We want a small autonomous underwater vehicle that can tow instruments far draggier than itself, for university labs and survey teams on lakes and the coast. They now hire a boat for this. We need the first few in users' hands this season, then about 5 a year. It should pull 40 N steadily on the tow line, have 55 N of full thrust, and run for 14 minutes flat out. Depth is 30 m, IP68, in fresh or sea water up to 25 °C, at up to 2 m/s. The tow line is ours: 3 mm, with a 120 N weak link. The stern should still take 165 N, three times full thrust.

One person launches it, so keep it under 5 kg, and it must lie in a transit box 1.3 x 0.35 x 0.25 m inside without being taken apart. It has to steer with the load hanging on, and stay upright at full thrust. At the surface it needs a satellite fix and a radio link. If it dies, it floats up. Users should be able to spot water inside, charge it, switch it on and kill it without opening the hull. Students will run it nose first into dock walls at low speed, and the van gives it 10 g knocks.

Aim for under $6,000 a vehicle in parts and outside work, with no tooling bill that five a year can't carry. We can get most things made locally: castings, printing in plastic or metal, sheet work, welding, composites, moulding, machining, circuit boards. Catalogue parts are welcome.

The designer's answer:

**What the numbers ask for**

At 30 m the water presses with 0.3 MPa. The tow pulls astern with 40 N, and the stern must survive 165 N. At 2 m/s the dynamic pressure is 2 kPa, which sizes the steering surfaces and their servos. The vehicle must weigh slightly less than the water it displaces, so every piece counts twice: in grams and in volume.

**Pulling hard without rolling over**

Full thrust needs about 0.4 N m at 4,500 rpm, or 188 W at the shaft. The hull can't resist that torque by weight: 4.36 kg with its centre of mass 2.8 mm below the centre of buoyancy rights it with at most 0.12 N m. Two opposed propellers would cancel the torque, but need a second motor and shaft seal, or nested shafts. I use one 64 mm propeller in a duct, with seven fixed vanes behind it that straighten the swirl and return the torque. The wings trim out the rest once there is speed.

The motor is a dry 450 rpm/V outrunner. It gives 0.021 N m per amp, so 0.4 N m takes about 19 A and the 0.6 N m peak 28 A, against its own limit of 29 A and the controller's of 30 A. For 4,500 rpm it needs 4,500 / 450 + 19 x 0.057 = 11.1 V. The same motor wound for 380 rpm/V would draw less, but need 13.1 V, and four nearly empty cells give about 12 V at most. A flooded motor would need no shaft seal, but would put windings and bearings in salt and sand. The dry one loses 19² x 0.057 = 21 W in its windings, so it sits on a 5 mm aluminium plate pasted into the aluminium tail cone, with its controller on the other face.

**Steering with the stern held back**

The line pins the stern, so a rudder there would have almost no lever about the tow point. The rudders stand at the bow, 949 mm ahead of the tow eyes. Bow planes and nose fins pitch the vehicle; two separately driven wings amidships lift it or correct roll.

All surfaces pivot near quarter chord. A wing at full angle and 2 m/s carries about 14 N. If its centre of pressure moves back to 40% of chord, that acts 13 mm behind the shaft: 0.19 N m. The wing servo gives 1.2 N m, and its arm and fork pass on at least 16/18 of that, 1.07 N m. The rudder pair needs about 0.14 N m and gets at least 0.53; planes and nose fins need about the same and get at least 0.51. Seal friction comes off these margins. An arm pin in a slotted fork needs no rod ends and lets a whole servo cradle slide in blind.

**A hull that radio and eyes can pass**

A single metal tube would be stiff, but would block the antennas and hide a leak. I use two clear polycarbonate tubes, 76 mm outside and 66 inside, joined by an acetal collar that carries both wing shafts in line. A long tube of this section buckles at about 1.9 MPa, six times the working pressure. Tail cone and bow section are turned from 6061, anodised and painted; the cone also has to carry heat.

Each tube end fits over a 68 mm spigot with two O-rings. Six cap screws seat on the spigot, and their heads stand in holes in the tube as pins, so nothing clamps the polycarbonate. One screw is out of step, so a joint closes one way only. Each tube mouth is relieved to 69.6 mm past its screw holes, so the rings, standing at 69.1 mm, pass the hole edges unhurt.

**Getting the tow into the hull**

The bridle ties to two 4 mm eyes in the duct's side ribs. The ribs lead the pull through four M3 screws to four struts and on to the cone. If the side struts take all 165 N, each sees 82 N at 22 mm from its root: 14 MPa on a section modulus of 127 mm³, modest for PA12, which breaks near 45. Beside each eye, 2 x 1.5 x 5 mm of rib sees 5.5 MPa.

Thrust goes from the propeller's cross pin through a 6 mm stainless shaft and its collar to the forward ball bearing and a shoulder in the cone. A 5 bar lip seal closes the tip, and a ring behind it passes the water's push to a circlip.

**Making five a year**

Moulds for ducts and blades would never pay back. Duct, propeller, blades and servo cradles are sintered in PA12, which allows twisted blades and one-piece vanes; bores that must fit are reamed, and wet pieces have their surface sealed. Round pressure parts are turned. Rails are sawn bar, and trays are routed laminate. The only moulded piece is the rubber pod rod, in a plain press mould. Hobby servos, a catalogue motor, a standard pack and a small single-board computer keep development and spares cheap.

**Energy, heat and trim**

Four 21700 cells hold 14.8 x 5 = 74 Wh. The rated 0.24 h at 270 W takes 65 Wh: all that 4.4 Ah cells would hold, while these keep 9 Wh in reserve. The pack may have 50 milliohm at most, so that at about 20 A it loses no more than 20 W. It hangs below the tray for a low centre of mass, between padded stops, in an aluminium keel that spreads its heat over the tube floor. I estimate a rise of 24 to 29 K over those 0.24 h. The control board eases the throttle at 55 °C and stops the drive at 60 °C.

Steel plates at the fore disc and on two rods in the aft bay set weight and pitch separately. Sea water adds about 110 g of lift, which two more plates at each station largely take up. Those four weigh about 90 g and must come out again for fresh water, where the vehicle would sink with them.

**Bumps**

Rubber rods on the nose-fin pods reach 46 mm ahead of the nose. I expect each to fold at about 80 N. That bends the 8 mm fin shaft at its bush with 80 x 61 = 4,900 N mm, or about 100 MPa. The solid tip of the acetal nose takes what follows.

**Leads, assembly and service**

No lead crosses a moving joint. Leads through the stern and bow joints have plugs, with folded slack so that both halves come out of the tube's mouth. On the power board the throttle plug has four ways, one of them empty: with three it would also fit the port wing's servo socket, which carries 7.4 V. Charging goes through a capped socket in the cone; magnets outside the aft tube switch on and stop. Leak probes lie in both sumps and at both ends.

Assembly starts at the collar: wing shafts and wings, servo cradles, rails, trays, battery and ballast, then the tubes. Stern and bow are built separately and close last. Either comes off with six screws, levered at a pry groove.

**Check against the brief**

- 40 N tow, 55 N thrust, 2 m/s: to be tested, since thrust falls with speed and the vehicle's own drag comes off it. Both must be calculated at 2 m/s beforehand.
- 14 minutes: not shown at full thrust, though the energy suffices. They take 270 x 14 / 60 = 63 Wh of the pack's 74, which leaves about 15%. The motor needs 11.1 V, and nearly empty cells give about 12 V at most, so the pack's voltage under load must be worked out to the end, and the last minutes above all are to be tested.
- 165 N at the stern: eyes and struts hold by calculation; the duct's screws and the whole stern are to be pull-tested.
- 30 m, IP68: the tubes have sixfold margin, and the lip seal takes 5 bar against 3; the whole hull is to be pressure-tested.
- 25 °C water: about 54 °C in the pack at worst after 0.24 h, an estimate to be tested. Warmer water, a pack that starts warm, or a longer run at full thrust will ease the throttle. With 1 °C in hand, the keel's heat path needs a closer sum before release.
- Transit box: met, at 1,156 x 288 x 216 mm over rods, pods and rudders.
- Under 5 kg: met on estimate, rated at 4.1 kg and 4.36 kg in the trim sum with wiring.
- Floats when dead: about 70 g of reserve in fresh water, by estimate. That is thin, so a leak alarm cuts the drive early. But 70 ml of water, or a load that sinks by as much, holds it down: the reserve must be settled with the buyer, and plates taken out to suit. To be tested.
- Steering under tow, and upright at full thrust: to be tested. From rest the wings give no help; only the vanes and the low centre of mass do. Unless the vanes return over 0.28 of the 0.4 N m, it rolls over, so their share has to be computed first.
- Satellite and radio: to be tested. The antennas lie under clear plastic, but with 70 g of reserve only a few millimetres of the tube's top stand clear of the water. If that fails, the antennas must stand higher.
- Seeing water in the tubes, charging, on and stop with the hull closed: the clear tubes and the socket are drawn. The power board's charging circuit and magnet switches aren't, so charging, on and stop stay open until these are designed and tested. Cone, bow section and nose are opaque and rely on probes.
- Dock bumps: to be tested. A hard strike on a blade itself bends its shaft, which is then replaced. As a bent shaft can leak, this is still open: the blade or its pins must yield first.
- 10 g: the fore rails see about 65 MPa; the whole frame is to be tested.
- $6,000, and the first few this season: not costed or scheduled; prices and delivery times must be gathered. Sintering, stock tube and bar, and hobby servos serve both.

One more weak spot remains. The propeller shaft isn't hardened under its seal and will wear, then leak. It needs a hard coating there, which isn't in the model yet.

design.py (build123d, millimetres) builds the pieces and their assembly, and ends with product, the parts list, where each made piece names the folder of its shop programs. Part 1 of 3:

FILE: design.py
"""Small towing underwater vehicle: ducted stern propulsor, wings amidships, planes, rudders and nose fins at the bow."""

import math
from collections import namedtuple

from build123d import *


# ---- Stations along the hull; the bow points to +x, port is +y
AXIS_Z = 108  # hull axis above the lower rudder's tip
DUCT_X, PROPELLER_X, CONE_X, AFT_SEAM_X, WING_X, FORE_SEAM_X, NOSE_X = 6, 45, 92, 276, 500, 842, 980
PLANE_X, RUDDER_X, NOSE_FIN_X = 957, 964, 1055
TRAVEL, STOP = 25, 28  # of every control surface, each way: as driven, and to its stop

# ---- Screws
PITCH = {2: 0.4, 2.5: 0.45, 3: 0.5, 4: 0.7, 8: 1}  # M8 is fine
CLEARANCE = {2: 2.4, 2.5: 2.9, 3: 3.4, 4: 4.5}
KEY = {2.5: 1.5, 3: 2}
SUNK_HEAD = 2.24  # ISO 10642, times d
CROSS, DIAGONALS = range(0, 360, 90), range(45, 360, 90)  # degrees from the top, toward starboard
LEAD_IN = 0.5
INSERT_L, JOINT_INSERT_L, INSERT_WALL = 6, 4, 0.5  # heat-set, in the sintered pieces and the collar
# Screws and studs take threadlocker; those in the tubes a nylon patch instead, which spares the polycarbonate

# ---- Hull joints: a spigot with two O-rings and six blind screws outboard of them
HULL_R, TUBE_BORE_R, SPIGOT_R = 38, 33, 34  # tube 76 x 66, seats 68 H8
SPIGOT_L, SPIGOT_PLAY, SPIGOT_LEAD = 25, 0.075, 2  # d9 on the radius, free from 0 to 50 C; the lead-in is 15 degrees
SEAL_CORD, GROOVE_W, GROOVE_DEPTH, GROOVES = 2.62, 3.6, 2.05, (14, 19.5)  # AS568 100 series; groove middles from the shoulder
RELIEF, RELIEF_L, RAMP_ANGLE, MOUTH_EDGE = 0.8, 9.5, 20, 0.3  # a socket is wider than the fitted rings until they have passed its screw holes
PRY_W, PRY_DEPTH = 1.5, 2  # a groove at each seam, in which two blades lever the joint apart
JOINT_ANGLES = (0, 60, 120, 160, 240, 300)  # one screw is out of step, so that a joint closes one way only
JOINT_SCREW_X, JOINT_THREAD, JOINT_HOLE_D = 6.5, 6, 5.7  # the heads seat on the spigot and stand in the tube as pins: nothing clamps the polycarbonate
JOINT_SEAT_R = SPIGOT_R + RELIEF - 0.1
FLANGE_R, FLANGE_T, FLANGE_THREAD = 32, 3, 8  # what is screwed to a spigot's end
THROAT_R, FLANGE_SCREW_R = 24, 27.5  # of the acetal collar
WIDE_THROAT_R, WIDE_SCREW_R = 26, 29  # of the aluminium ends
DRAIN_W, DRAIN_R, DRAIN_CORNER, SILL = 11, 30, 3.5, 4  # a channel under each end's throat, for bilge water and leads

# ---- Tail cone
CONE_L, CONE_TIP_R, CONE_KNEE, CONE_BLEND = AFT_SEAM_X - CONE_X, 13.5, 125, 300
CONE_ROOM = [(CONE_L - SILL, 36), (146, 36), (142.5, 30.8), (130, 30.8), (125, 28.9), (112, 28.9), (112, 32.2), (106, 32.2), (50, 21.2)]  # 5.5 of thread under each port
SEAL_D, SEAL_W, SEAL_X = 16, 7, 2.5  # lip seal, 16 H8
BEARING_D, BEARING_W, BEARINGS_X, BEARING_LIP_D = 15, 5, (16, 41), 12.5  # 696, 15 H7
CIRCLIP_X, CIRCLIP_D, CIRCLIP_T, CIRCLIP_SLOT = BEARINGS_X[0] - 0.1, 15.7, 1, 1.1  # DIN 472
SUPPORT_D, SUPPORT_BORE, SUPPORT_WALL, GREASE_D = 14.9, 6.4, 1.5, 12  # the ring between seal and circlip
SUPPORT_L = CIRCLIP_X - CIRCLIP_T - SEAL_X - SEAL_W
HUB_SCREW_R, HUB_THREAD = 10.75, 6
PORT_ANGLE, PORT_D, PORT_FACE_D = 60, 8, 14.5  # M8 x 1, with a bonded seal
PORTS = [(118, 34.4, PORT_ANGLE), (137, 36.3, PORT_ANGLE)]  # vacuum plug and depth sensor: x, height of the spot face, angle
PORTS += [(*PORTS[0][:2], PORT_ANGLE + 180)]  # the charging socket

# ---- Motor and drive line: the bell turns in the cone's room, behind a plate that plugs its throat
MOTOR_X, MOTOR_D, MOTOR_L, MOTOR_BASE, MOTOR_SHAFT_D, MOTOR_SHAFT_L, MOTOR_SCREW_R = 271, 42, 38, 6, 5, 18, 12.5  # x: the base's face
MOUNT_X = AFT_SEAM_X + SPIGOT_L
MOUNT_FLOOR, MOUNT_BORE_R, MOUNT_HOLE_D, MOUNT_PLAY = 5, 24, 8, 0.025
MOUNT_DEPTH = MOUNT_X - MOTOR_X - MOUNT_FLOOR
MOUNT_WAY, MOUNT_WAY_Z = (15, 7), 16.5  # the motor's plug passes here
ESC, ESC_SCREWS = (38, 20, 8), ((15, -6.5), (-15, 6.5))  # the controller lies on the plate's other face
COUPLING_X, COUPLING_D, COUPLING_L, COUPLING_SCREW_X, COUPLING_SLOT, COUPLING_SLOT_L = 195, 12, 32, 26, 2.1, 11.5
COUPLING_MOUTH, COUPLING_FLARE, COUPLING_RIDGE = 6, 60, 0.4  # the slot's mouth and its included angle; the land on each prong's 90 degree ridge
SHAFT_X, SHAFT_L, SHAFT_D, SHAFT_COLLAR_D = 28, 185, 6, 8  # all shafts are of cold-drawn bar
SHAFT_THREAD_D, SHAFT_THREAD_L, SHAFT_RELIEF_D, SHAFT_RELIEF_L, SHAFT_WASHER_T = 4, 7.7, 3, 1.5, 1.6  # the washer seats on the shoulder, and leaves the hub 0.3 of play
SHAFT_PLAY, SEAT_TIGHT, DRIVE_PIN_D, DRIVE_PINS_X = 0.03, 0.006, 2, (51.5, 204)  # bearing seats k5
FLAT_DEPTH, PIN_EDGE = 0.5, 0.2  # the motor shaft's flat; pin holes that a seal slides over have their edges broken

# ---- Propulsor
PROPELLER_D, PROPELLER_PITCH, PROPELLER_BLADES, PROPELLER_HUB_R, PROPELLER_HUB_L = 64, 80, 5, 11, 18
BLADE_SECTIONS = [(8, 18, 3.6), (16, 21, 3), (24, 25, 2.5), (33, 28, 2)]  # radius, chord, thickness
DUCT_L, DUCT_BORE_R = 76, 32.8  # 0.8 over the blade tips; the four radial screws centre it
DUCT_WALL = [(0, 31), (0, 33), (62, 39.3, 60), (DUCT_L, 38.2, 2), (DUCT_L, 34.5, 1.5), (66, DUCT_BORE_R, 20), (26, DUCT_BORE_R, 100)]
RIB_W, RIB_L, RIB_TOPS, EYE_D, EYE_X = 7, 60, (36.5, 38.8), 4, 9
STATOR_VANES, VANE_T, VANE_LINE = 7, 1.8, [(7, 0), (16.5, 0.2), (26, 2.6)]  # they turn the swirl straight
STATOR_HUB = [(-15, 0), (-15, 2.5, 2), (12, 11, 40), (28.5, 11), (28.5, 7), (20, 7), (20, 0)]
STRUT_X, STRUT_CHORD, STRUT_T, STRUT_BOSS_D, STRUT_TIP_R, STRUT_HEAD_R, STRUT_BOSS_L = 70, 18, 4, 8, 34.5, 38.6, 9
STRUT_HUB_L, STRUT_HUB_BORE_R, STRUT_HUB_GRIP = 37, 4, 11
PRINT_PLAY = 0.3

# ---- Collar, bow section and nose
COLLAR_R, COLLAR_L, COLLAR_EDGE, LAND_R, LAND_L = 41, 48, 1.5, 21, 16
COLLAR_ROOM = [(26, THROAT_R), (17, 37), (LAND_L / 2, 37)]  # on each side of the land that carries the wing shafts
LAND_FLAT, LAND_FLAT_W, LAND_CORNER, WING_SEAT = 22, 13, 6.5, 40  # seats of the inner and outer bushes
BOW_L, BOW_KNEE, BOW_BLEND, NOSE_R = NOSE_X - FORE_SEAM_X, 88, 400, 32
BOW_ROOM = [(SILL, WIDE_THROAT_R), (SILL, 36), (72, 36), (106, 33.6), (106, THROAT_R), (133, THROAT_R)]
NOSE_SPIGOT_R, NOSE_THROAT_R, NOSE_HEAD_R, NOSE_FLANGE_SCREW_R, NOSE_THREAD = 25, 16, 30.4, 19.5, 6.2
NOSE_L = 120
NOSE_SKIN = [(0, NOSE_R), (85, 22, 110), (NOSE_L, 6, 9), (NOSE_L, 0)]
NOSE_ROOM = [(83, 0), (83, 13.5), (70.5, 13.5), (68.5, 14.3), (68.5, 19.5), (30.5, 19.5), (30.5, NOSE_SPIGOT_R)]
PLANE_SEAT, RUDDER_SEAT, NOSE_FIN_SEAT = 33.5, 32.7, 22  # spot faces, from the hull axis
GLAND_PLAY = 0.4  # round a shaft, behind the room for its bush and two O-rings
RING_CORD, RING_ROOM = 1.3, 1.6  # on the control shafts, squeezed by 22%

# ---- Control surfaces
Bush = namedtuple("Bush", "bore outside length flange lip")
WING_BUSH, FIN_BUSH = Bush(6, 8, 8, 12, 1), Bush(6, 8, 5, 12, 1)  # seats H7
NOSE_BUSH = Bush(8, 10, 5.5, 15, 1)  # the nose's pods strike first: their shaft bears 220 N on each, and their rods fold at about 80
Surface = namedtuple("Surface", "chord thick ahead seat tip bush socket")  # ahead: the leading edge from the shaft; seat, tip, socket: from the hull axis
WING = Surface(76, 11, 17, WING_SEAT, 133, WING_BUSH, 82)
NOSE_FIN = Surface(72, 12, 20, NOSE_FIN_SEAT, 84, NOSE_BUSH, 54)
PLANE = Surface(56, 10, 14, PLANE_SEAT, 103, FIN_BUSH, 64)
RUDDER = Surface(56, 10, 14, RUDDER_SEAT, AXIS_Z, FIN_BUSH, 64)
TRAILING_EDGE, RUDDER_CROWN, ROOT_GAP = 1, 5, 1.3
CROSS_PIN_D, CROSS_PINS, END_PLAY, SHAFT_SHORT = 2, (7, 15), 0.3, 2  # the pins and the shaft's end from the socket's floor
POD_L, POD_R, ROD_L, ROD_R, ROD_NECK_R, ROD_NECK_L, WASHER_T = 88, 11, 47.5, 6.5, 5.5, 5, 1
STUD_D, STUD_L, STUD_THREAD = 4, 20, 11  # of nylon, so that it bends over or snaps with its rod; half in the pod, half moulded into the rod
STUD_IN_ROD = (STUD_L - WASHER_T) / 2
POD_SKIN = [(0, 0), (0, 1.8, 1.2), (30, POD_R, 100), (68, POD_R, 100), (POD_L, 7), (POD_L, 0)]
WING_POD_X, NOSE_POD_X = -54, -45  # the pod's tail from the shaft
TENON_X, TENON_L, TENON_W, TENON_END, POD_SCREW_PITCH, POD_HEAD_R = 47, 24, 7, 4, 14, 10.4
FLOAT_D, FLOAT_L, FLOAT_BORE, FLOAT_AT = 30, 44, 4, (-133, -30)
KNOT_D, KNOT_L = 8, 6  # a stopper knot in the line at each end of the float

# ---- Servos, arms and forks: the arm's pin runs in the fork's slot, close to 1:1
Servo = namedtuple("Servo", "length width down up boss spline mid ears holes")  # z = 0 under the ears; mid: the case's middle from the output
MINI, MICRO = Servo(35, 15, 19, 8, 13, 6, 9.5, 47, 41), Servo(23, 12, 16, 7, 11, 5, -5.5, 32, 28)
EAR_T, BOSS_H, SPLINE_H, ARM_T, ARM_GAP, ARM_PIN_D, ARM_PIN_L = 2, 4, 3.5, 4, 0.5, 3, 8
Linkage = namedtuple("Linkage", "servo reach arm fork bore hub_d hub_l lift")  # reach: shaft to servo output; lift: ears off the hull axis
WING_LINK = Linkage(MINI, 34, 18, 25.5, WING_BUSH.bore, 12, 12.1, 0)
FIN_LINK = Linkage(MICRO, 24, 13, 17.6, FIN_BUSH.bore, 12, 8.6, 0)
PLANE_LINK = FIN_LINK._replace(lift=2)  # its hub clears the rudders' shaft
NOSE_LINK = FIN_LINK._replace(bore=NOSE_BUSH.bore, hub_d=14)
RUDDER_LINK = Linkage(MICRO, 66, 35, 47, FIN_BUSH.bore, 12, 8.6, 5)
FORK_T, FORK_W, FORK_SLOT, FORK_MOUTH, FORK_BLEND, FORK_GAP, STOP_RELIEF = 3, 9, 3.1, 8.2, 2.5, 0.75, 0.6
HUB_FLATS, HUB_HOLE_D = 10, 2.6  # an M2.5 screw crosses the hub and is tapped through the shaft
LUG, LUG_ANGLE, SHAFT_FLAT_L = 8, 30, 5  # the nose fins' shaft has no hole between its bushes: an M3 set screw in a lug of the hub bears on a flat
CRADLE_WALL, DECK_T, EAR_PILOT_D, WING_FLANGE_T, NOSE_FLANGE_R = 2, 7.5, 1.8, 5, 24
BOW_CRADLE_X, NOSE_CRADLE_X, WING_CRADLE_X = FORE_SEAM_X - SPIGOT_L, NOSE_X + SPIGOT_L, COLLAR_L / 2 + SPIGOT_L
BOW_CRADLE_L, BOW_CRADLE_PILOT, BOW_CRADLE_OPEN, BOW_CRADLE_SILL = 136.5, 4, (56, 131), 10.5

# ---- Chassis in the two tubes
RAIL, RAIL_Y, RAIL_Z, RAIL_POCKET, RAIL_THREAD, RAIL_SCREW_X = 6, 26.5, -8, 1, 9, 16
AFT_RAIL_L, FORE_RAIL_L = 130, 246
RAIL_X = WING_CRADLE_X + WING_FLANGE_T - RAIL_POCKET  # the rails' inner ends from the wing axis
DISC_R, DISC_T, DISC_WINDOW_R = 32.5, 4, 22  # they steady the rails' free ends in the tubes
TRAY_W, TRAY_T, TRAY_END = 2 * RAIL_Y + RAIL, 2, 3
TRAY_Z = RAIL_Z + RAIL / 2
STANDOFF_L, STANDOFF_Y, BOARD_T, BOARD_W, BOARD_CORNER, BOARD_HOLE_D = 10, 19.5, 1.6, 46, 2, 2.7
BOARD_Z = TRAY_Z + TRAY_T + STANDOFF_L
Board = namedtuple("Board", "x length width holes")
corners = lambda xs, y: [(x, side * y) for x in xs for side in (-1, 1)]
POWER = Board(406, 76, BOARD_W, corners((-12, 34), STANDOFF_Y))
CONTROL = Board(586, 52, BOARD_W, corners((-22, 22), STANDOFF_Y))
GPS = Board(634, 30, BOARD_W, corners((0,), STANDOFF_Y))
RADIO = Board(702, 44, BOARD_W, corners((0,), STANDOFF_Y))
COMPUTER = Board(763, 65, 30, corners((-29, 29), 11.5))  # Raspberry Pi Zero, holes 58 x 23
ATTITUDE = Board(664, 24, BOARD_W, corners((0,), STANDOFF_Y))
AFT_BOARDS, FORE_BOARDS = [POWER], [CONTROL, GPS, ATTITUDE, RADIO, COMPUTER]
PLUG_H, PLUG_W = 8, 4.5  # JST PH, mated
DATA_WAYS, SENSOR_WAYS = 4, 5  # the 3.3 V leads of depth sensor and compass have a fifth way, left empty, so that they enter no 5 V socket
POWER_PLUGS = {"J3": (31, 1, 13), "J4": (24, -18, 3), "J5": (-34, 17.5, 4), "J7": (-34, 9, 2)}  # x, y, ways: link, port wing, throttle, charger; the throttle's fourth way is left empty, so that it can't enter the port wing's 7.4 V socket
CONTROL_PLUGS = {"J1": (-22, 1, 13), "J2": (-14, -13, SENSOR_WAYS), "J3": (-14, -3, 2), "J4": (-14, 15, 3),  # link, depth, aft leak, starboard wing
                 "J5": (14, -16, 3), "J6": (14, -6, 3), "J7": (14, 6, 3), "J8": (14, 16, 2), "J9": (22, 0, DATA_WAYS),  # planes, rudders, nose fins, bow leaks, carrier board
                 "J10": (22, -10.5, 2)}  # the pack's thermistor
PIN_SOCKET_P = 2.54  # pitch of the contacts and of the rows
PIN_SOCKET_N = 20  # contacts in a row
PIN_SOCKET_ROWS = 2  # rows
PIN_SOCKET_L = 50.8  # length of the strip
PIN_SOCKET_WIDE = 5  # width of the strip
PIN_SOCKET_HIGH = 8.5  # height above the board
PIN_SOCKET_SLOT = 0.9  # side of each square opening
PIN_SOCKET_DEEP = 6.5  # depth that a pin enters
PIN_SOCKET_TAIL = 3  # board pin below the strip
PIN_SOCKET_LEG = 0.6  # width of the board pin
HEADER_Y, HEADER_BASE, HEADER_PIN, HEADER_HOLE_D = 11.5, 2.5, (0.64, 0.64, 6), 1  # the Raspberry Pi's 2 x 20 header, on which the socket sits
CARRIER_GAP = HEADER_BASE + PIN_SOCKET_HIGH  # the carrier board stands on the computer, and has its outline
CARRIER_Z, STACK_THREAD = BOARD_Z + BOARD_T + CARRIER_GAP, 6
DATA_PLUG, DATA_PITCH = (8.25, 6.3, 4.35), 1.25  # JST GH, side entry, 4 way, mated
CARRIER_PLUGS = {"J2": (-COMPUTER.length / 2, 0, 270, DATA_WAYS),  # x and y on the board's edge, turn, ways: control board; then radio, attitude unit, GPS, compass
                 **{f"J{3 + k}": (11 * (k - 1.5), -COMPUTER.width / 2, 0, ways) for k, ways in enumerate(3 * [DATA_WAYS] + [SENSOR_WAYS])}}
XT60, XT60_AT, XT60_PITCH, HEAVY_HOLE_D = (30, 15.5, 8.4), (-40, -12), 7.2, 2.7  # mated
XT60_PINS = [(XT60_AT[0] + XT60[0] / 2 - 1.5, XT60_AT[1] + side * XT60_PITCH / 2) for side in (-1, 1)]  # minus, plus
DRIVE_PADS = [(-22, 3), (-22, 11)]  # the motor controller's supply: plus, minus
COMPASS, COMPASS_Z, COMPASS_PITCH = (26, 9), 25, 20  # on the fore disc, far from the pack and the drive's leads
BATTERY, BATTERY_X = (156, 43, 22), 649  # 4S 21700, two abreast
KEEL_L, KEEL_R, KEEL_TOP, KEEL_SCREW_PITCH, LIMBER = 150, DISC_R, RAIL_Z - RAIL / 2, 120, (7, 2)  # the pack's heat sink, under the rails; bilge water passes in its limber groove
KEEL_SCREWS_X = [BATTERY_X + side * KEEL_SCREW_PITCH / 2 for side in (-1, 1)]
PAD_T, PAD_SQUEEZE = 1, 0.2  # the gap pad between pack and keel
# Heat: at full thrust the pack loses 16 to 20 W for 864 s. Pack, keel and rails hold 420 J/K and shed 0.35 W/K, most of it across the 0.5 gap and the tube's wall: a rise of 24 to 29 K
XT60_PLUG_L, PACK_X, PACK_Z = 16, BATTERY_X - BATTERY[0] / 2, TRAY_Z - BATTERY[2] / 2
CHOCK, CHOCK_GATE = (10, 46.4, 14), (16.6, 9)  # the pack's end stops, under the standoffs of the control board and the computer
BUMPER_D, BUMPER_T, BUMPER_SQUEEZE, BUMPER_Y, BUMPER_DROP = 10, 3, 0.5, 14.5, 8.5
CHOCK_FACE = BATTERY[0] / 2 + BUMPER_T - BUMPER_SQUEEZE  # from the pack's middle
LinePlug = namedtuple("LinePlug", "x y z size")  # a mated pair in a lead
MOTOR_PLUG, DRIVE_PLUG = LinePlug(289, 0, MOUNT_WAY_Z, (20, 13.7, 5.2)), LinePlug(307, 11, 1, (24, *XT60[1:]))
SENSOR_PLUG, THROTTLE_PLUG, CHARGE_PLUG = LinePlug(321, -9, 11, (11, 6, 3.5)), LinePlug(321, 9, 11, (11, 5, 3.5)), LinePlug(322, 3, 11, (13, 5, 4))
SERVO_PLUGS = [LinePlug(836, y, 9, (28, 8, 4)) for y in (-10, 0, 10)]  # planes, rudders, nose fins
PROBE_PLUGS = [LinePlug(x, y, z, (11, 4, 3.5)) for x, y, z in ((321, -3, 11), (828, 0, -11), (828, -6, -11))]  # cone, bow section, nose
BALLAST_R, BALLAST_TOP, BALLAST_T, BALLAST_SCREW_R, BALLAST_ANGLES = 32, -16, 4.76, 26.5, (160, 200)
BALLAST_PLATES, TRIM_PLATES, TRIM_X = 5, 3, 409  # the fore stack is fixed; the aft one slides on two rods, so that weight and pitch are set apart
TRIM_ROD_L, TRIM_ROD_OUT, NUT_FLATS, NUT_H = 142, 4.5, 7, 3.2
# Trim: it displaces 4.43 litres and weighs 4.36 kg with its wiring; the centre of mass lies 2.8 mm plumb under the centre of buoyancy
PROBE, SUMP_PROBE_Z = (3, 12, 5), -32.8  # on the floors of the cone's and the bow section's sumps, the lowest places of the two bays
TAIL_PROBE_Z, NOSE_PROBE_X, NOSE_PROBE_Z = -17.3, 1025.5, -16.5  # at the hull's ends, where water gathers in a climb or a dive

DOWN, UP = (Align.CENTER, Align.CENTER, Align.MAX), (Align.CENTER, Align.CENTER, Align.MIN)
TO_PORT, TO_STARBOARD, TO_BOW, TO_STERN, FLIP, ABOUT = Rot(-90, 0, 0), Rot(90, 0, 0), Rot(0, 90, 0), Rot(0, -90, 0), Rot(180, 0, 0), Rot(0, 0, 180)


# ---- Sketches and features that several pieces share
def outline(points):
    """A closed outline through (x, y) or (x, y, corner radius)."""
    with BuildSketch() as flat:
        Polygon(*[p[:2] for p in points], align=None)
        for x, y, radius in (p for p in points if len(p) == 3):
            fillet(flat.vertices().sort_by_distance((x, y, 0))[0], radius)
    return flat.sketch


def foil(chord, thick, ahead):
    """A symmetric NACA four-digit section with a blunt trailing edge; its leading edge lies at x = ahead."""
    shape = lambda u: 5 * (0.2969 * u**0.5 - 0.126 * u - 0.3516 * u**2 + 0.2843 * u**3 - 0.1036 * u**4)
    side = [(ahead - chord * u, (thick - 0.3 * TRAILING_EDGE) * shape(u) + u * TRAILING_EDGE / 2) for u in (1, 0.75, 0.5, 0.3, 0.15, 0.06, 0.015)]
    with BuildSketch() as section:
        with BuildLine():
            skin = Spline(*[(x, -y) for x, y in side], (ahead, 0), *side[::-1])
            Line(skin @ 1, skin @ 0)
        make_face()
    return section.sketch


def spigot(shoulder, way, radius=SPIGOT_R, skin=HULL_R):
    """A hull spigot's outline, from the pry groove at its shoulder to its end; its step fills the socket's relief."""
    r, root, step = radius - SPIGOT_PLAY, radius - GROOVE_DEPTH, RELIEF_L - MOUTH_EDGE
    neck = [(-PRY_W, skin - PRY_DEPTH), (0, skin - PRY_DEPTH), (0, r + RELIEF), (step, r + RELIEF), (step + RELIEF / math.tan(math.radians(RAMP_ANGLE)), r)]
    grooves = [p for g in GROOVES for p in ((g - GROOVE_W / 2, r), (g - GROOVE_W / 2, root), (g + GROOVE_W / 2, root), (g + GROOVE_W / 2, r))]
    lead = [(SPIGOT_L - SPIGOT_LEAD, r), (SPIGOT_L, r - SPIGOT_LEAD * math.tan(math.radians(15)))]
    return [(shoulder + way * x, y) for x, y in [*neck, *grooves, *lead]]


def hull_socket(radius):
    """From the mouth at x = 0: the relief with the screw holes, then the ramp that squeezes the rings."""
    wide = radius + RELIEF
    return [(0, wide + MOUTH_EDGE), (MOUTH_EDGE, wide), (RELIEF_L, wide), (RELIEF_L + RELIEF / math.tan(math.radians(RAMP_ANGLE)), radius)]


def mouth(x, way, radius, lead=LEAD_IN):
    """The lead-in of a bore that opens toward way."""
    return [(x, radius + lead), (x - way * lead, radius)]


def round_hull(x, radius, angles):
    """Places round the hull axis, facing outward."""
    return [Pos(x, 0, 0) * Rot(a, 0, 0) * Pos(0, 0, radius) for a in angles]


def on_end(x, way, radius, angles=DIAGONALS):
    """Places on an end face, facing along way."""
    return [place * Rot(0, 90 * way, 0) for place in round_hull(x, radius, angles)]


def tap_drill_depth(d, depth):
    return depth + 1.6 * PITCH[d]


def tapped_holes(places, d, depth):
    with Locations(*places):
        Cylinder(d / 2, depth, align=DOWN, mode=Mode.SUBTRACT)
        Cylinder((d - PITCH[d]) / 2, tap_drill_depth(d, depth), align=DOWN, mode=Mode.SUBTRACT)


def insert_holes(places, d):
    plain_holes(places, d + 2 * INSERT_WALL, INSERT_L + 1.5)


def plain_holes(places, d, depth):
    with Locations(*places):
        Cylinder(d / 2, depth, align=DOWN, mode=Mode.SUBTRACT)


def sunk_holes(places, d, depth):
    """For countersunk screws; the places are the tops of the heads."""
    plain_holes(places, CLEARANCE[d], depth)
    with Locations(*[place * Pos(0, 0, -d * (SUNK_HEAD - 1) / 2) for place in places]):
        Cone(d / 2, d / 2 + 3.5, 3.5, align=UP, mode=Mode.SUBTRACT)


def break_pin_holes(places, d):
    """A light countersink, so that a seal's lip or an O-ring passes unhurt."""
    with Locations(*places):
        Cone(d / 2 - PIN_EDGE, d / 2 + 2 * PIN_EDGE, 3 * PIN_EDGE, align=DOWN, mode=Mode.SUBTRACT)


def bush_seats(places, bush, depth):
    """A spot face for the flange and a reamed seat with its lead-in."""
    plain_holes(places, bush.outside, depth)
    with Locations(*places):
        Cylinder(bush.flange / 2 + 0.5, 4, align=UP, mode=Mode.SUBTRACT)
        Cone(bush.outside / 2, bush.outside / 2 + 0.3, 0.3, align=DOWN, mode=Mode.SUBTRACT)


def gland_depth(bush):
    return bush.length - bush.lip + 2 * RING_ROOM


def glands(places, bush):
    """Where the cross shafts leave the hull."""
    bush_seats(places, bush, gland_depth(bush))
    plain_holes(places, bush.bore + GLAND_PLAY, 2 * gland_depth(bush))


def joint_places(shoulder, way, radius=SPIGOT_R + RELIEF):
    return round_hull(shoulder + way * JOINT_SCREW_X, radius, JOINT_ANGLES)


def drain_section():
    with BuildSketch() as channel:
        with Locations((0, -WIDE_THROAT_R)):
            RectangleRounded(DRAIN_W, 2 * (DRAIN_R - WIDE_THROAT_R), DRAIN_CORNER)
    return channel.sketch


def end_spigot_cuts(shoulder, way):
    """The screw holes and the drain channel of the cone's and the bow section's spigot."""
    tapped_holes(joint_places(shoulder, way), 3, JOINT_THREAD)
    tapped_holes(on_end(shoulder + way * SPIGOT_L, way, WIDE_SCREW_R), 3, FLANGE_THREAD)
    extrude(Plane.YZ.offset(shoulder - way * SILL) * drain_section(), way * (SILL + SPIGOT_L), mode=Mode.SUBTRACT)


def open_drain(x):
    """Cuts a flange back from the channel's mouth."""
    block(x, (-FLANGE_R, FLANGE_R), (-FLANGE_R, -WIDE_THROAT_R), Mode.SUBTRACT)


def block(x, y, z, mode=Mode.ADD):
    """A box between two values on each axis."""
    with Locations((sum(x) / 2, sum(y) / 2, sum(z) / 2)):
        Box(*(abs(b - a) for a, b in (x, y, z)), mode=mode)


# ---- Hull
def cone_section():
    seal_floor, clip, shoulder = SEAL_X + SEAL_W, CIRCLIP_X, BEARINGS_X[1] + BEARING_W
    return outline([
        (0, CONE_TIP_R), (CONE_KNEE, HULL_R, CONE_BLEND), (CONE_L - PRY_W, HULL_R), *spigot(CONE_L, 1), *mouth(CONE_L + SPIGOT_L, 1, WIDE_THROAT_R),
        (CONE_ROOM[0][0], WIDE_THROAT_R), *CONE_ROOM, (CONE_ROOM[-1][0], BEARING_LIP_D / 2), (shoulder, BEARING_LIP_D / 2), (shoulder, BEARING_D / 2),
        (clip, BEARING_D / 2), (clip, CIRCLIP_D / 2), (clip - CIRCLIP_SLOT, CIRCLIP_D / 2), (clip - CIRCLIP_SLOT, BEARING_D / 2),
        *mouth(seal_floor, -1, BEARING_D / 2, 0.2)[::-1], (seal_floor, SEAL_D / 2), (1, SEAL_D / 2), (0, SEAL_D / 2 + 0.3)])


def port_places():
    return [round_hull(x, height, [angle])[0] for x, height, angle in PORTS]


def make_tail_cone():
    with BuildPart() as cone:
        revolve(cone_section(), Axis.X)
        end_spigot_cuts(CONE_L, 1)
        tapped_holes(on_end(0, -1, HUB_SCREW_R), 2.5, HUB_THREAD)
        plain_holes(port_places(), PORT_D, 9)
        with Locations(*port_places()):
            Cylinder(PORT_FACE_D / 2, 4, align=UP, mode=Mode.SUBTRACT)
    return cone.part


def seal_support_section():
    r = SUPPORT_D / 2
    return outline([(0, SUPPORT_BORE / 2), (0, r), (SUPPORT_L - MOUTH_EDGE, r), (SUPPORT_L, r - MOUTH_EDGE), (SUPPORT_L, GREASE_D / 2), (SUPPORT_WALL, GREASE_D / 2), (SUPPORT_WALL, SUPPORT_BORE / 2)])


def make_seal_support():
    """Backs the lip seal and leads the water's push into the circlip; its hollow is packed with grease."""
    with BuildPart() as ring:
        revolve(seal_support_section(), Axis.X)
    return ring.part


AFT_TUBE_L, FORE_TUBE_L = WING_X - COLLAR_L / 2 - AFT_SEAM_X, FORE_SEAM_X - WING_X - COLLAR_L / 2


def tube_section(length):
    seat = [*hull_socket(SPIGOT_R), (SPIGOT_L + 1, SPIGOT_R), (SPIGOT_L + 2, TUBE_BORE_R)]
    return outline([(length, HULL_R), (0, HULL_R), *seat, *[(length - x, r) for x, r in seat[::-1]]])


def tube_screws(length):
    return joint_places(0, 1, HULL_R) + joint_places(length, -1, HULL_R)


def tube(length):
    with BuildPart() as clear:
        revolve(tube_section(length), Axis.X)
        plain_holes(tube_screws(length), JOINT_HOLE_D, HULL_R - TUBE_BORE_R)
    return clear.part


def make_aft_tube():
    return tube(AFT_TUBE_L)


def make_fore_tube():
    return tube(FORE_TUBE_L)


def collar_section():
    half = [(COLLAR_L / 2 - PRY_W - COLLAR_EDGE, COLLAR_R), (COLLAR_L / 2 - PRY_W, COLLAR_R - COLLAR_EDGE), *spigot(COLLAR_L / 2, 1),
            *mouth(WING_CRADLE_X, 1, THROAT_R), *COLLAR_ROOM, (LAND_L / 2, LAND_R)]
    return outline(half + [(-x, r) for x, r in half[::-1]])


def land_window():
    """Flats for the inner bushes' flanges."""
    with BuildSketch() as window:
        RectangleRounded(2 * LAND_FLAT, LAND_FLAT_W + 2 * LAND_CORNER, LAND_CORNER)
    return window.sketch


def make_collar():
    with BuildPart() as collar:
        revolve(collar_section(), Axis.X)
        extrude(Plane.YZ * land_window(), LAND_L / 2, both=True, mode=Mode.SUBTRACT)
        bush_seats(round_hull(0, WING_SEAT, (90, 270)), WING_BUSH, WING_SEAT)
        for way in (-1, 1):
            plain_holes(joint_places(way * COLLAR_L / 2, way), 3 + 2 * INSERT_WALL, JOINT_THREAD)
            tapped_holes(on_end(way * WING_CRADLE_X, way, FLANGE_SCREW_R), 3, FLANGE_THREAD)
    return collar.part


BOW_SKIN = [(PRY_W, HULL_R), (BOW_KNEE, HULL_R, BOW_BLEND), (BOW_L - PRY_W, NOSE_R)]
BOW_GLANDS = round_hull(PLANE_X - FORE_SEAM_X, PLANE_SEAT, (90, 270)) + round_hull(RUDDER_X - FORE_SEAM_X, RUDDER_SEAT, (0, 180))
NOSE_GLANDS = round_hull(NOSE_FIN_X - NOSE_X, NOSE_FIN_SEAT, (90, 270))


def bow_section():
    return outline([*mouth(-SPIGOT_L, -1, WIDE_THROAT_R)[::-1], *spigot(0, -1)[::-1], *BOW_SKIN, *spigot(BOW_L, 1, NOSE_SPIGOT_R, NOSE_R),
                    *mouth(BOW_L + SPIGOT_L, 1, NOSE_THROAT_R), (BOW_ROOM[-1][0], NOSE_THROAT_R), *BOW_ROOM[::-1]])


def make_bow_section():
    with BuildPart() as bow:
        revolve(bow_section(), Axis.X)
        end_spigot_cuts(0, -1)
        tapped_holes(joint_places(BOW_L, 1, NOSE_SPIGOT_R + RELIEF), 3, NOSE_THREAD)
        tapped_holes(on_end(BOW_L + SPIGOT_L, 1, NOSE_FLANGE_SCREW_R), 2.5, FLANGE_THREAD)
        glands(BOW_GLANDS, FIN_BUSH)
    return bow.part


def nose_section():
    return outline([*NOSE_SKIN, *NOSE_ROOM, *hull_socket(NOSE_SPIGOT_R)[::-1]])


def make_nose():
    with BuildPart() as nose:
        revolve(nose_section(), Axis.X)
        sunk_holes(joint_places(0, 1, NOSE_HEAD_R), 3, 7)
        glands(NOSE_GLANDS, NOSE_BUSH)
    return nose.part


# ---- Propulsor
def make_duct():
    with BuildPart() as duct:
        revolve(outline(DUCT_WALL), Axis.X)
        revolve(outline(STATOR_HUB), Axis.X)
        with BuildSketch(*[Plane(place) for place in round_hull(0, 7.5, [k * 360 / STATOR_VANES for k in range(STATOR_VANES)])]):
            with BuildLine(mode=Mode.PRIVATE) as camber:
                ThreePointArc(*VANE_LINE)
            SlotArc(camber.line.edge(), VANE_T)
        extrude(amount=DUCT_BORE_R + 0.5 - 7.5)
        rib = outline([(0, 32), (RIB_L, 36), (RIB_L, RIB_TOPS[1]), (0, RIB_TOPS[0], 2)])  # they carry the tow from the eyes to the struts
        for angle in CROSS:
            extrude(Rot(angle, 0, 0) * rib, RIB_W / 2, both=True)
        plain_holes(round_hull(EYE_X, 39, (90, 270)), EYE_D, 7.8)
        with Locations(*round_hull(STRUT_X - DUCT_X, STRUT_TIP_R + 0.1, CROSS)):  # the struts slide into these, which clock the duct
            Cylinder(STRUT_BOSS_D / 2 + PRINT_PLAY, 4, align=DOWN, mode=Mode.SUBTRACT)
            Box(DUCT_L, STRUT_BOSS_D + 2 * PRINT_PLAY, 4, align=(Align.MIN, Align.CENTER, Align.MAX), mode=Mode.SUBTRACT)
        sunk_holes(round_hull(STRUT_X - DUCT_X, STRUT_HEAD_R, CROSS), 3, 5)
    return duct.part


def strut_tips():
    return round_hull(STRUT_X - CONE_X, STRUT_TIP_R, CROSS)


def make_strut_hub():
    pilot = SEAL_D / 2 - 0.15  # it centres the hub and keeps the lip seal in
    with BuildPart() as hub:
        revolve(outline([(-1, STRUT_HUB_BORE_R), (0, 6), (SEAL_X - 0.5, 6), (SEAL_X - 0.5, pilot - 0.4), (SEAL_X - 0.9, pilot), (0, pilot), (0, CONE_TIP_R),
                         (-STRUT_HUB_GRIP, CONE_TIP_R), (-STRUT_HUB_L, PROPELLER_HUB_R), (-STRUT_HUB_L, STRUT_HUB_BORE_R)]), Axis.X)
        with BuildSketch(*[Plane(place) for place in round_hull(STRUT_X - CONE_X, 8, CROSS)]):
            Ellipse(STRUT_CHORD / 2, STRUT_T / 2)
        extrude(amount=DUCT_BORE_R - 0.3 - 8)
        with Locations(*strut_tips()):
            Cylinder(STRUT_BOSS_D / 2, STRUT_BOSS_L, align=DOWN)
        insert_holes(strut_tips(), 3)
        seats = on_end(-STRUT_HUB_GRIP, -1, HUB_SCREW_R)
        plain_holes(seats, CLEARANCE[2.5], STRUT_HUB_GRIP)
        with Locations(*seats):
            Cylinder(2.9, STRUT_HUB_L, align=UP, mode=Mode.SUBTRACT)
    return hub.part


def make_propeller():
    """Right-handed, with square tips that follow the duct."""
    with BuildPart() as propeller:
        for k in range(PROPELLER_BLADES):
            pitched = lambda r: Rot(k * 360 / PROPELLER_BLADES, 0, 0) * Pos(0, 0, r) * Rot(0, 0, -math.degrees(math.atan2(math.tau * r, PROPELLER_PITCH)))
            loft([pitched(r) * foil(chord, thick, chord / 2).face() for r, chord, thick in BLADE_SECTIONS])
        with Locations(TO_BOW):
            Cylinder(PROPELLER_HUB_R, PROPELLER_HUB_L)
            Cylinder(PROPELLER_D / 2, 2 * PROPELLER_HUB_L, mode=Mode.INTERSECT)
            Cylinder(SHAFT_D / 2, PROPELLER_HUB_L, mode=Mode.SUBTRACT)
        block((DRIVE_PINS_X[0] - PROPELLER_X - DRIVE_PIN_D / 2, PROPELLER_HUB_L), (-1.1, 1.1), (-8.5, 8.5), Mode.SUBTRACT)  # for the drive pin
    return propeller.part


SHAFT_COLLAR_X = [CONE_X + x - SHAFT_X for x in (BEARINGS_X[0] + BEARING_W, BEARINGS_X[1])]  # between the bearings


def propeller_shaft_section():
    a, b = SHAFT_COLLAR_X
    run, seat, front, thread = (SHAFT_D - SHAFT_PLAY) / 2, (SHAFT_D + SEAT_TIGHT) / 2, (MOTOR_SHAFT_D - SHAFT_PLAY) / 2, SHAFT_THREAD_D / 2
    relief = [(SHAFT_THREAD_L - SHAFT_RELIEF_L, thread), (SHAFT_THREAD_L - SHAFT_RELIEF_L, SHAFT_RELIEF_D / 2), (SHAFT_THREAD_L, SHAFT_RELIEF_D / 2), (SHAFT_THREAD_L, run - 0.25)]
    return outline([(0, 0), (0, thread - LEAD_IN), (LEAD_IN, thread), *relief, (SHAFT_THREAD_L + 1, run), (a - BEARING_W - 1, run), (a - BEARING_W, seat), (a, seat),
                    (a, SHAFT_COLLAR_D / 2), (b, SHAFT_COLLAR_D / 2), (b, seat), (b + BEARING_W, seat), (b + BEARING_W + 2, front), (SHAFT_L - LEAD_IN, front), (SHAFT_L, front - LEAD_IN), (SHAFT_L, 0)])


def propeller_pin_mouths():
    return round_hull(DRIVE_PINS_X[0] - SHAFT_X, SHAFT_D / 2, (0, 180))


def make_propeller_shaft():
    with BuildPart() as shaft:
        revolve(propeller_shaft_section(), Axis.X)
        plain_holes([Pos(x - SHAFT_X, 0, SHAFT_D) for x in DRIVE_PINS_X], DRIVE_PIN_D, 2 * SHAFT_D)
        break_pin_holes(propeller_pin_mouths(), DRIVE_PIN_D)
    return shaft.part


def coupling_section():
    r, bore = COUPLING_D / 2, MOTOR_SHAFT_D / 2
    return outline([(0, r), (COUPLING_L, r), *mouth(COUPLING_L, 1, bore, 0.3), (0, bore)])


FLARE_DEPTH = COUPLING_MOUTH / 2 / math.tan(math.radians(COUPLING_FLARE / 2))  # to where the flanks would meet


def make_coupling():
    """Set on the motor shaft's flat. As the motor goes in, the ridges of its two prongs turn the propeller shaft's pin into the flared slot, from whatever angle it stands at."""
    land, r = COUPLING_RIDGE / 2, COUPLING_D / 2
    with BuildPart() as coupling:
        revolve(coupling_section(), Axis.X)
        block((0, COUPLING_SLOT_L), (-COUPLING_SLOT / 2, COUPLING_SLOT / 2), (-COUPLING_D, COUPLING_D), Mode.SUBTRACT)
        extrude(outline([(0, -COUPLING_MOUTH / 2), (FLARE_DEPTH, 0), (0, COUPLING_MOUTH / 2)]), COUPLING_D, both=True, mode=Mode.SUBTRACT)
        for side in (Plane.XZ, FLIP * Plane.XZ):
            extrude(side * outline([(0, land), (r, land + r), (0, land + r)]), COUPLING_D, both=True, mode=Mode.SUBTRACT)
        plain_holes([Pos(COUPLING_SCREW_X, 0, COUPLING_D / 2)], 3, COUPLING_D / 2)
    return coupling.part


def motor_mount_section():
    r, end = WIDE_THROAT_R - MOUNT_PLAY, -MOUNT_DEPTH - MOUNT_FLOOR
    return outline([(end, MOUNT_HOLE_D / 2), (end, r - LEAD_IN), (end + LEAD_IN, r), (0, r), (0, FLANGE_R), (FLANGE_T, FLANGE_R), *mouth(FLANGE_T, 1, MOUNT_BORE_R),
                    (-MOUNT_DEPTH, MOUNT_BORE_R), (-MOUNT_DEPTH, MOUNT_HOLE_D / 2)])


def mount_way():
    with BuildSketch() as way:
        with Locations((0, MOUNT_WAY_Z)):
            SlotOverall(*MOUNT_WAY)
    return way.sketch


def make_motor_mount():
    """A thick plate with a short skirt, set in the cone's throat with thermal paste: it leads the heat of motor and controller to the water."""
    with BuildPart() as mount:
        revolve(motor_mount_section(), Axis.X)
        open_drain((0, FLANGE_T))
        extrude(Plane.YZ.offset(-MOUNT_DEPTH) * mount_way(), -MOUNT_FLOOR, mode=Mode.SUBTRACT)
        plain_holes(on_end(FLANGE_T, 1, WIDE_SCREW_R), CLEARANCE[3], FLANGE_T)
        sunk_holes(motor_screws(), 3, MOUNT_FLOOR)  # their cones centre the motor
        plain_holes(controller_screws(0), 2.5, MOUNT_FLOOR)
    return mount.part


def motor_screws():
    return on_end(-MOUNT_DEPTH - 0.1, 1, MOTOR_SCREW_R)


def controller_screws(above):
    return [Pos(above - MOUNT_DEPTH, y, z) * TO_BOW for y, z in ESC_SCREWS]


# ---- Control surfaces: the span runs along z from the hull axis
def surface(s, hull, hull_x):
    """A blade whose root follows the hull's skin, with a thrust boss, a socket for its shaft and holes for two cross pins."""
    boss = s.seat + s.bush.lip + END_PLAY
    with BuildPart() as blade:
        extrude(Pos(0, 0, s.seat - 5) * foil(s.chord, s.thick, s.ahead), s.tip - s.seat + 5, dir=(0, 0, 1))
        skin = outline([(hull[0][0], 0), *hull, *([(hull[-1][0], 0)] if hull[-1][1] else [])])
        extrude(Plane.XZ * Pos(-hull_x, ROOT_GAP) * skin, s.thick, both=True, mode=Mode.SUBTRACT)
        with Locations((0, 0, boss)):
            Cylinder(s.bush.flange / 2 + 0.5, 6, align=DOWN, mode=Mode.SUBTRACT)
            Cylinder(s.thick / 2 - 0.4, 6, align=UP)
            Cone(s.bush.bore / 2 + LEAD_IN, s.bush.bore / 2, LEAD_IN, align=UP, mode=Mode.SUBTRACT)
            Cylinder(s.bush.bore / 2, s.socket - boss, align=UP, mode=Mode.SUBTRACT)
        plain_holes(pin_places(s, s.thick), CROSS_PIN_D, 2 * s.thick)
    return blade.part


def pin_places(s, aside=0):
    return [Pos(0, aside, s.socket - back) * TO_PORT for back in CROSS_PINS]


def pod_screws(height):
    return [Pos(TENON_X + side * POD_SCREW_PITCH / 2, 0, height) for side in (-1, 1)]


def with_pod_seat(blade, s, pod_x):
    """The tip is coped to the pod, and a tenon bears in the pod's pocket."""
    pod = Pos(pod_x, 0, s.tip)
    with BuildPart() as part:
        add(blade)
        revolve(pod * outline([(x, r + PRINT_PLAY * (r > 0), *rounding) for x, r, *rounding in POD_SKIN]), Axis((0, 0, s.tip), (1, 0, 0)), mode=Mode.SUBTRACT)
        with BuildSketch(Plane(pod * Pos(TENON_X, 0, -TENON_END))):
            SlotOverall(TENON_L, TENON_W)
        extrude(amount=-POD_R)
        insert_holes([pod * place for place in pod_screws(-TENON_END)], 2.5)
    return part.part


def make_wing():
    beside_collar = [(-WING.chord, HULL_R), (-COLLAR_L / 2 - 7, HULL_R), (-COLLAR_L / 2 - 3, COLLAR_R), (COLLAR_L / 2, COLLAR_R)]
    return with_pod_seat(surface(WING, beside_collar, 0), WING, WING_POD_X)


def make_nose_fin():
    return with_pod_seat(surface(NOSE_FIN, NOSE_SKIN, NOSE_FIN_X - NOSE_X), NOSE_FIN, NOSE_POD_X)


def make_bow_plane():
    return surface(PLANE, BOW_SKIN, PLANE_X - FORE_SEAM_X)


def make_rudder():
    s, turns = RUDDER, [math.radians(a) for a in (0, 25, 50, 72)]
    with BuildPart() as rudder:
        add(surface(s._replace(tip=s.tip - RUDDER_CROWN), BOW_SKIN, RUDDER_X - FORE_SEAM_X))
        crown = [(RUDDER_CROWN * (math.sin(t) / math.sin(turns[-1]) - 1), math.cos(t)) for t in turns]  # the rounded tip
        loft([Pos(0, 0, s.tip + z) * foil(s.chord - s.thick * (1 - k), s.thick * k, s.ahead - 0.7 * s.thick * (1 - k)).face() for z, k in crown])
    return rudder.part


def pod_pocket():
    with BuildSketch() as pocket:
        SlotOverall(TENON_L + 2 * PRINT_PLAY, TENON_W + 2 * PRINT_PLAY)
    return pocket.sketch


def make_pod():
    with BuildPart() as pod:
        revolve(outline(POD_SKIN), Axis.X)
        extrude(Pos(TENON_X, 0, -TENON_END) * pod_pocket(), -POD_R, mode=Mode.SUBTRACT)
        sunk_holes(pod_screws(POD_HEAD_R), 2.5, 2 * POD_R)
        tapped_holes([Pos(POD_L, 0, 0) * TO_BOW], STUD_D, STUD_THREAD)
    return pod.part


def pod_rod_section():
    return outline([(0, 0), (0, ROD_NECK_R), (ROD_NECK_L, ROD_NECK_R), (ROD_NECK_L + 1, ROD_R), (ROD_L, ROD_R, 5), (ROD_L, 0)])


def make_pod_rod():
    """Stands ahead of the shaft and balances the surface. Of rubber, 60 Shore A: it buffers a bump, and folds aside before a shaft can bend."""
    with BuildPart() as rod:
        revolve(pod_rod_section(), Axis.X)
        plain_holes([TO_STERN], STUD_D, STUD_IN_ROD)
    return rod.part

# ---- Control shafts, forks and cradles: z runs along the shaft, and the servo lies toward -x
def fork_place(link):
    """The wings' hubs point outward and bear on the inner bushes; the others point inward."""
    top = link.lift + link.servo.up + BOSS_H + ARM_GAP - FORK_GAP
    return Pos(0, 0, top - FORK_T) if link is WING_LINK else Pos(0, 0, top) * FLIP


def hub_screw(link):
    """On a fork's hub, where its screw goes in; those of planes and rudders face the bow section's front opening."""
    way = 1 if link in (PLANE_LINK, RUDDER_LINK) else -1
    return Pos(way * (LUG if link is NOSE_LINK else HUB_FLATS / 2), 0, (FORK_T + link.hub_l) / 2) * Rot(0, 90 * way, 0)


def shaft_flat():
    """The middle of the flat on the nose fins' shaft."""
    return fork_place(NOSE_LINK) * hub_screw(NOSE_LINK) * Pos(0, 0, NOSE_LINK.bore / 2 - FLAT_DEPTH - LUG)


def shaft_span(s):
    end = s.socket - SHAFT_SHORT
    return (fork_place(WING_LINK).position.Z if s is WING else -end), end


def shaft_pins(s):
    return [side * (s.socket - back) for side in ((1,) if s is WING else (-1, 1)) for back in CROSS_PINS]


def pin_mouths(s):
    return [Pos(0, 0, z) * turn * Pos(0, 0, s.bush.bore / 2) for z in shaft_pins(s) for turn in (TO_PORT, TO_STARBOARD)]


def control_shaft(s, link):
    (low, high), r = shaft_span(s), (s.bush.bore - SHAFT_PLAY) / 2
    with BuildPart() as shaft:
        with Locations((0, 0, low)):
            Cylinder(r, high - low, align=UP)
        chamfer(shaft.edges().filter_by(GeomType.CIRCLE), LEAD_IN)
        if link is NOSE_LINK:
            with Locations(shaft_flat()):
                Box(SHAFT_FLAT_L, link.bore, 2 * FLAT_DEPTH, align=UP, mode=Mode.SUBTRACT)
        else:
            plain_holes([fork_place(link) * hub_screw(link)], 2.5, HUB_FLATS)
        plain_holes(pin_mouths(s)[::2], CROSS_PIN_D, s.bush.bore)
        break_pin_holes(pin_mouths(s), CROSS_PIN_D)
    return shaft.part


def make_wing_shaft():
    return control_shaft(WING, WING_LINK)


def make_plane_shaft():
    return control_shaft(PLANE, PLANE_LINK)


def make_rudder_shaft():
    return control_shaft(RUDDER, RUDDER_LINK)


def make_nose_fin_shaft():
    return control_shaft(NOSE_FIN, NOSE_LINK)


def fork_hub(link):
    r, slope = link.hub_d / 2, math.radians(LUG_ANGLE)
    with BuildSketch() as hub:
        Circle(r)
        if link is NOSE_LINK:  # the lug's flanks are tangents
            x, y = r * math.sin(slope), r * math.cos(slope)
            tip = y - (LUG - x) * math.tan(slope)
            Polygon((-x, y), (-LUG, tip), (-LUG, -tip), (-x, -y), align=None)
        else:
            Rectangle(HUB_FLATS, link.hub_d + 2, mode=Mode.INTERSECT)
    return hub.sketch


def fork_blank(link):
    root = fork_hub(link) if link is NOSE_LINK else None
    with BuildSketch() as blank:
        if root:
            add(root)
        else:
            Circle(link.hub_d / 2)
        Rectangle(link.fork, FORK_W, align=(Align.MAX, Align.CENTER))
        fillet([v for v in blank.vertices() if -link.hub_d / 2 < v.X < -1 and math.isclose(abs(v.Y), FORK_W / 2)], FORK_BLEND)
    return blank.sketch


def fork_slot(link):
    """Parallel as far as the pin runs at the stops; from there the prongs taper to points, which gather the pin as its cradle slides home."""
    inner, tip, half, stop = link.arm - link.reach + 0.6, -link.fork, FORK_SLOT / 2, math.radians(STOP)
    throat = math.sqrt(link.arm**2 - (link.reach * math.sin(stop))**2) - link.reach * math.cos(stop)
    with BuildSketch() as slot:
        with Locations(((inner + tip) / 2, 0)):
            SlotCenterToCenter(inner - tip, FORK_SLOT)
        Polygon((throat, half), (2 * tip - throat, FORK_MOUTH - half), (2 * tip - throat, half - FORK_MOUTH), (throat, -half), align=None)
    return slot.sketch


def fork(link):
    with BuildPart() as part:
        extrude(fork_blank(link), FORK_T)
        extrude(fork_hub(link), link.hub_l)
        extrude(fork_slot(link), FORK_T, mode=Mode.SUBTRACT)
        plain_holes([Pos(0, 0, link.hub_l)], link.bore, link.hub_l)
        plain_holes([hub_screw(link)], *((3, LUG) if link is NOSE_LINK else (HUB_HOLE_D, HUB_FLATS)))
    return part.part


def make_wing_fork():
    return fork(WING_LINK)


def make_fin_fork():
    return fork(FIN_LINK)


def make_nose_fork():
    return fork(NOSE_LINK)


def make_rudder_fork():
    return fork(RUDDER_LINK)


def fork_room(frame, link):
    """Clears a fork's swing in a cradle. The two faces beside its root are the stops, which keep the pin in the slot when a surface is knocked."""
    face, half = link.reach - link.arm + ARM_PIN_D, FORK_W / 2
    side = [Vector(x, y).rotate(Axis.Z, -STOP) for x, y in ((0, half), (-face, half), (-face, half + STOP_RELIEF), (-link.reach - 10, half + STOP_RELIEF))]
    fan = outline([(p.X, p.Y) for p in side] + [(p.X, -p.Y) for p in side[::-1]])
    extrude(frame * fork_place(link) * Pos(0, 0, FORK_T / 2) * fan, FORK_T / 2 + FORK_GAP, both=True, mode=Mode.SUBTRACT)


def servo_place(link):
    return Pos(-link.reach, 0, link.lift)


def ear_places(servo, z=0):
    return [Pos(servo.mid + side * servo.holes / 2, 0, z) for side in (-1, 1)]


def servo_window(place, servo):
    """The case's window and the ear screws' pilot holes in a deck whose top is z = 0 of place."""
    with Locations(place * Pos(servo.mid, 0, 0)):
        Box(servo.length + 0.6, servo.width + 0.6, servo.down + 0.6, align=DOWN, mode=Mode.SUBTRACT)
    with Locations(place * Pos(servo.mid - servo.length / 2, 0, 0)):  # lets the lead pass, beside the pilot hole
        with Locations((0, servo.width / 2 - 1, 0)):
            Box(4, 2.6, DECK_T, align=DOWN, mode=Mode.SUBTRACT)
    plain_holes([place * ear for ear in ear_places(servo)], EAR_PILOT_D, DECK_T)


def cradle_shell(flange_r, flange_t, throat_r, length):
    """A flange behind x = 0 and a sleeve that pilots in the throat ahead of it."""
    r = throat_r - PRINT_PLAY
    return outline([(-flange_t, r - CRADLE_WALL), (length, r - CRADLE_WALL), (length, r - LEAD_IN), (length - LEAD_IN, r), (0, r), (0, flange_r), (-flange_t, flange_r)])


def rail_places(x):
    return [Pos(x, side * RAIL_Y, RAIL_Z) for side in (-1, 1)]


def make_wing_cradle():
    """Holds one wing's servo inside the collar, and carries a pair of rails."""
    sleeve, half = WING_CRADLE_X - LAND_L / 2 - 1, MINI.width / 2 + 0.5
    shaft, land = Pos(WING_CRADLE_X, 0, 0) * TO_PORT, LAND_R - PRINT_PLAY
    with BuildPart() as cradle:
        for side in (-1, 1):  # the stops, which lean on the collar's land
            block((WING_CRADLE_X - 30, WING_CRADLE_X - 3), (MINI.up, MINI.up + BOSS_H), (side * (half + 0.5), side * THROAT_R))
        revolve(outline([(0, 0), (WING_CRADLE_X, 0), (WING_CRADLE_X, land), (sleeve, land), (sleeve, THROAT_R - 1), (0, THROAT_R - 1)]), Axis.X, mode=Mode.INTERSECT)
        fork_room(shaft, WING_LINK)
        block((-WING_FLANGE_T, WING_CRADLE_X - 0.5), (-DECK_T, 0), (-half - 2.5, half + 2.5))
        for side in (-1, 1):
            block((-WING_FLANGE_T, sleeve), (-21, 0), (side * half, side * (half + 2.5)))
        revolve(cradle_shell(FLANGE_R, WING_FLANGE_T, THROAT_R, sleeve), Axis.X)
        block((0, sleeve), (MINI.up + BOSS_H + 1, THROAT_R), (-THROAT_R, THROAT_R), Mode.SUBTRACT)  # the servo goes in here, and its arm swings
        servo_window(shaft * servo_place(WING_LINK), MINI)
        plain_holes(on_end(-WING_FLANGE_T, -1, FLANGE_SCREW_R), CLEARANCE[3], WING_FLANGE_T)
        plain_holes(ballast_places(0), CLEARANCE[4], WING_FLANGE_T)  # they carry the trim rods' ends
        with Locations(*rail_places(-WING_FLANGE_T)):
            Box(2 * RAIL_POCKET, RAIL + 2 * PRINT_PLAY, RAIL + 2 * PRINT_PLAY, mode=Mode.SUBTRACT)
        sunk_holes([place * TO_BOW for place in rail_places(-0.1)], 3, WING_FLANGE_T)
    return cradle.part


def make_bow_cradle():
    """Holds the rudders' and the planes' servos; its far end pilots in the bow section next to the shafts."""
    plane_shaft, rudder_shaft = Pos(PLANE_X - BOW_CRADLE_X, 0, 0) * TO_PORT, Pos(RUDDER_X - BOW_CRADLE_X, 0, 0)
    planes, rudders, bulkhead = plane_shaft * servo_place(PLANE_LINK), rudder_shaft * servo_place(RUDDER_LINK), (BOW_CRADLE_OPEN[1], BOW_CRADLE_L)
    plane_deck, rudder_deck = ([p.position.X + MICRO.mid + side * (MICRO.ears / 2 + 2) for side in (-1, 1)] for p in (planes, rudders))
    with BuildPart() as cradle:
        block(bulkhead, (-THROAT_R, THROAT_R), (FIN_LINK.hub_d / 2 + 1, THROAT_R))  # the stops of both forks
        block(bulkhead, (5, THROAT_R), (-THROAT_R, -FIN_LINK.hub_d / 2 - 1))
        fork_room(plane_shaft, PLANE_LINK)
        fork_room(rudder_shaft, RUDDER_LINK)
        block(rudder_deck, (-THROAT_R, THROAT_R), (RUDDER_LINK.lift - DECK_T, RUDDER_LINK.lift))
        block(plane_deck, (PLANE_LINK.lift - DECK_T, PLANE_LINK.lift), (-THROAT_R, BOW_CRADLE_SILL))
        block(plane_deck, (-THROAT_R, 0), (BOW_CRADLE_SILL - CRADLE_WALL, BOW_CRADLE_SILL))
        with Locations(TO_BOW):
            Cylinder(THROAT_R - 1, BOW_CRADLE_L, align=UP, mode=Mode.INTERSECT)
        revolve(cradle_shell(FLANGE_R, FLANGE_T, THROAT_R, BOW_CRADLE_L), Axis.X)
        revolve(outline([(0, THROAT_R - 1), (BOW_CRADLE_PILOT + 3, THROAT_R - 1), (BOW_CRADLE_PILOT, WIDE_THROAT_R - PRINT_PLAY), (0, WIDE_THROAT_R - PRINT_PLAY)]), Axis.X)
        open_drain((-FLANGE_T, 0))
        block(BOW_CRADLE_OPEN, (-THROAT_R, THROAT_R), (BOW_CRADLE_SILL, THROAT_R), Mode.SUBTRACT)  # the rudders' arm swings here
        block((plane_deck[0] + 1, BOW_CRADLE_OPEN[1]), (PLANE_LINK.lift, THROAT_R), (-8, THROAT_R), Mode.SUBTRACT)
        block((bulkhead[0], bulkhead[0] + 2), (PLANE_LINK.lift + MICRO.up + BOSS_H, THROAT_R), (-8, 8), Mode.SUBTRACT)  # and the planes' arm here
        with BuildSketch(*[Plane(place) for place in round_hull(BOW_CRADLE_OPEN[0] / 2, THROAT_R, CROSS)]):
            RectangleRounded(42, 24, 6)
        extrude(amount=-8, mode=Mode.SUBTRACT)
        for place in (planes, rudders):
            servo_window(place, MICRO)
        plain_holes(on_end(-FLANGE_T, -1, WIDE_SCREW_R), CLEARANCE[3], FLANGE_T)
    return cradle.part


def make_nose_cradle():
    """Stands on the bow section's front spigot; the deck's edges pilot in the nose."""
    shaft, end = Pos(NOSE_FIN_X - NOSE_CRADLE_X, 0, 0) * TO_PORT, NOSE_ROOM[4][0] - SPIGOT_L - 0.5
    with BuildPart() as cradle:
        for side in (-1, 1):  # the stops, which lean on the nose's wall
            block((end - 16, end), (0, MICRO.up + BOSS_H), (side * (MICRO.width / 2 + 0.5), side * NOSE_FLANGE_R))
        fork_room(shaft, NOSE_LINK)
        block((0, end), (-DECK_T, 0), (-NOSE_FLANGE_R, NOSE_FLANGE_R))
        with Locations(TO_BOW):
            Cylinder(NOSE_ROOM[4][1] - PRINT_PLAY, end, align=UP, mode=Mode.INTERSECT)
        revolve(ABOUT * cradle_shell(NOSE_FLANGE_R, FLANGE_T, NOSE_THROAT_R, 3), Axis.X)
        servo_window(shaft * servo_place(NOSE_LINK), MICRO)
        plain_holes(on_end(FLANGE_T, 1, NOSE_FLANGE_SCREW_R), CLEARANCE[2.5], FLANGE_T)
    return cradle.part


# ---- Chassis: x runs away from the collar
def rail_screws_x(length):
    return [RAIL_SCREW_X, length - RAIL_SCREW_X]
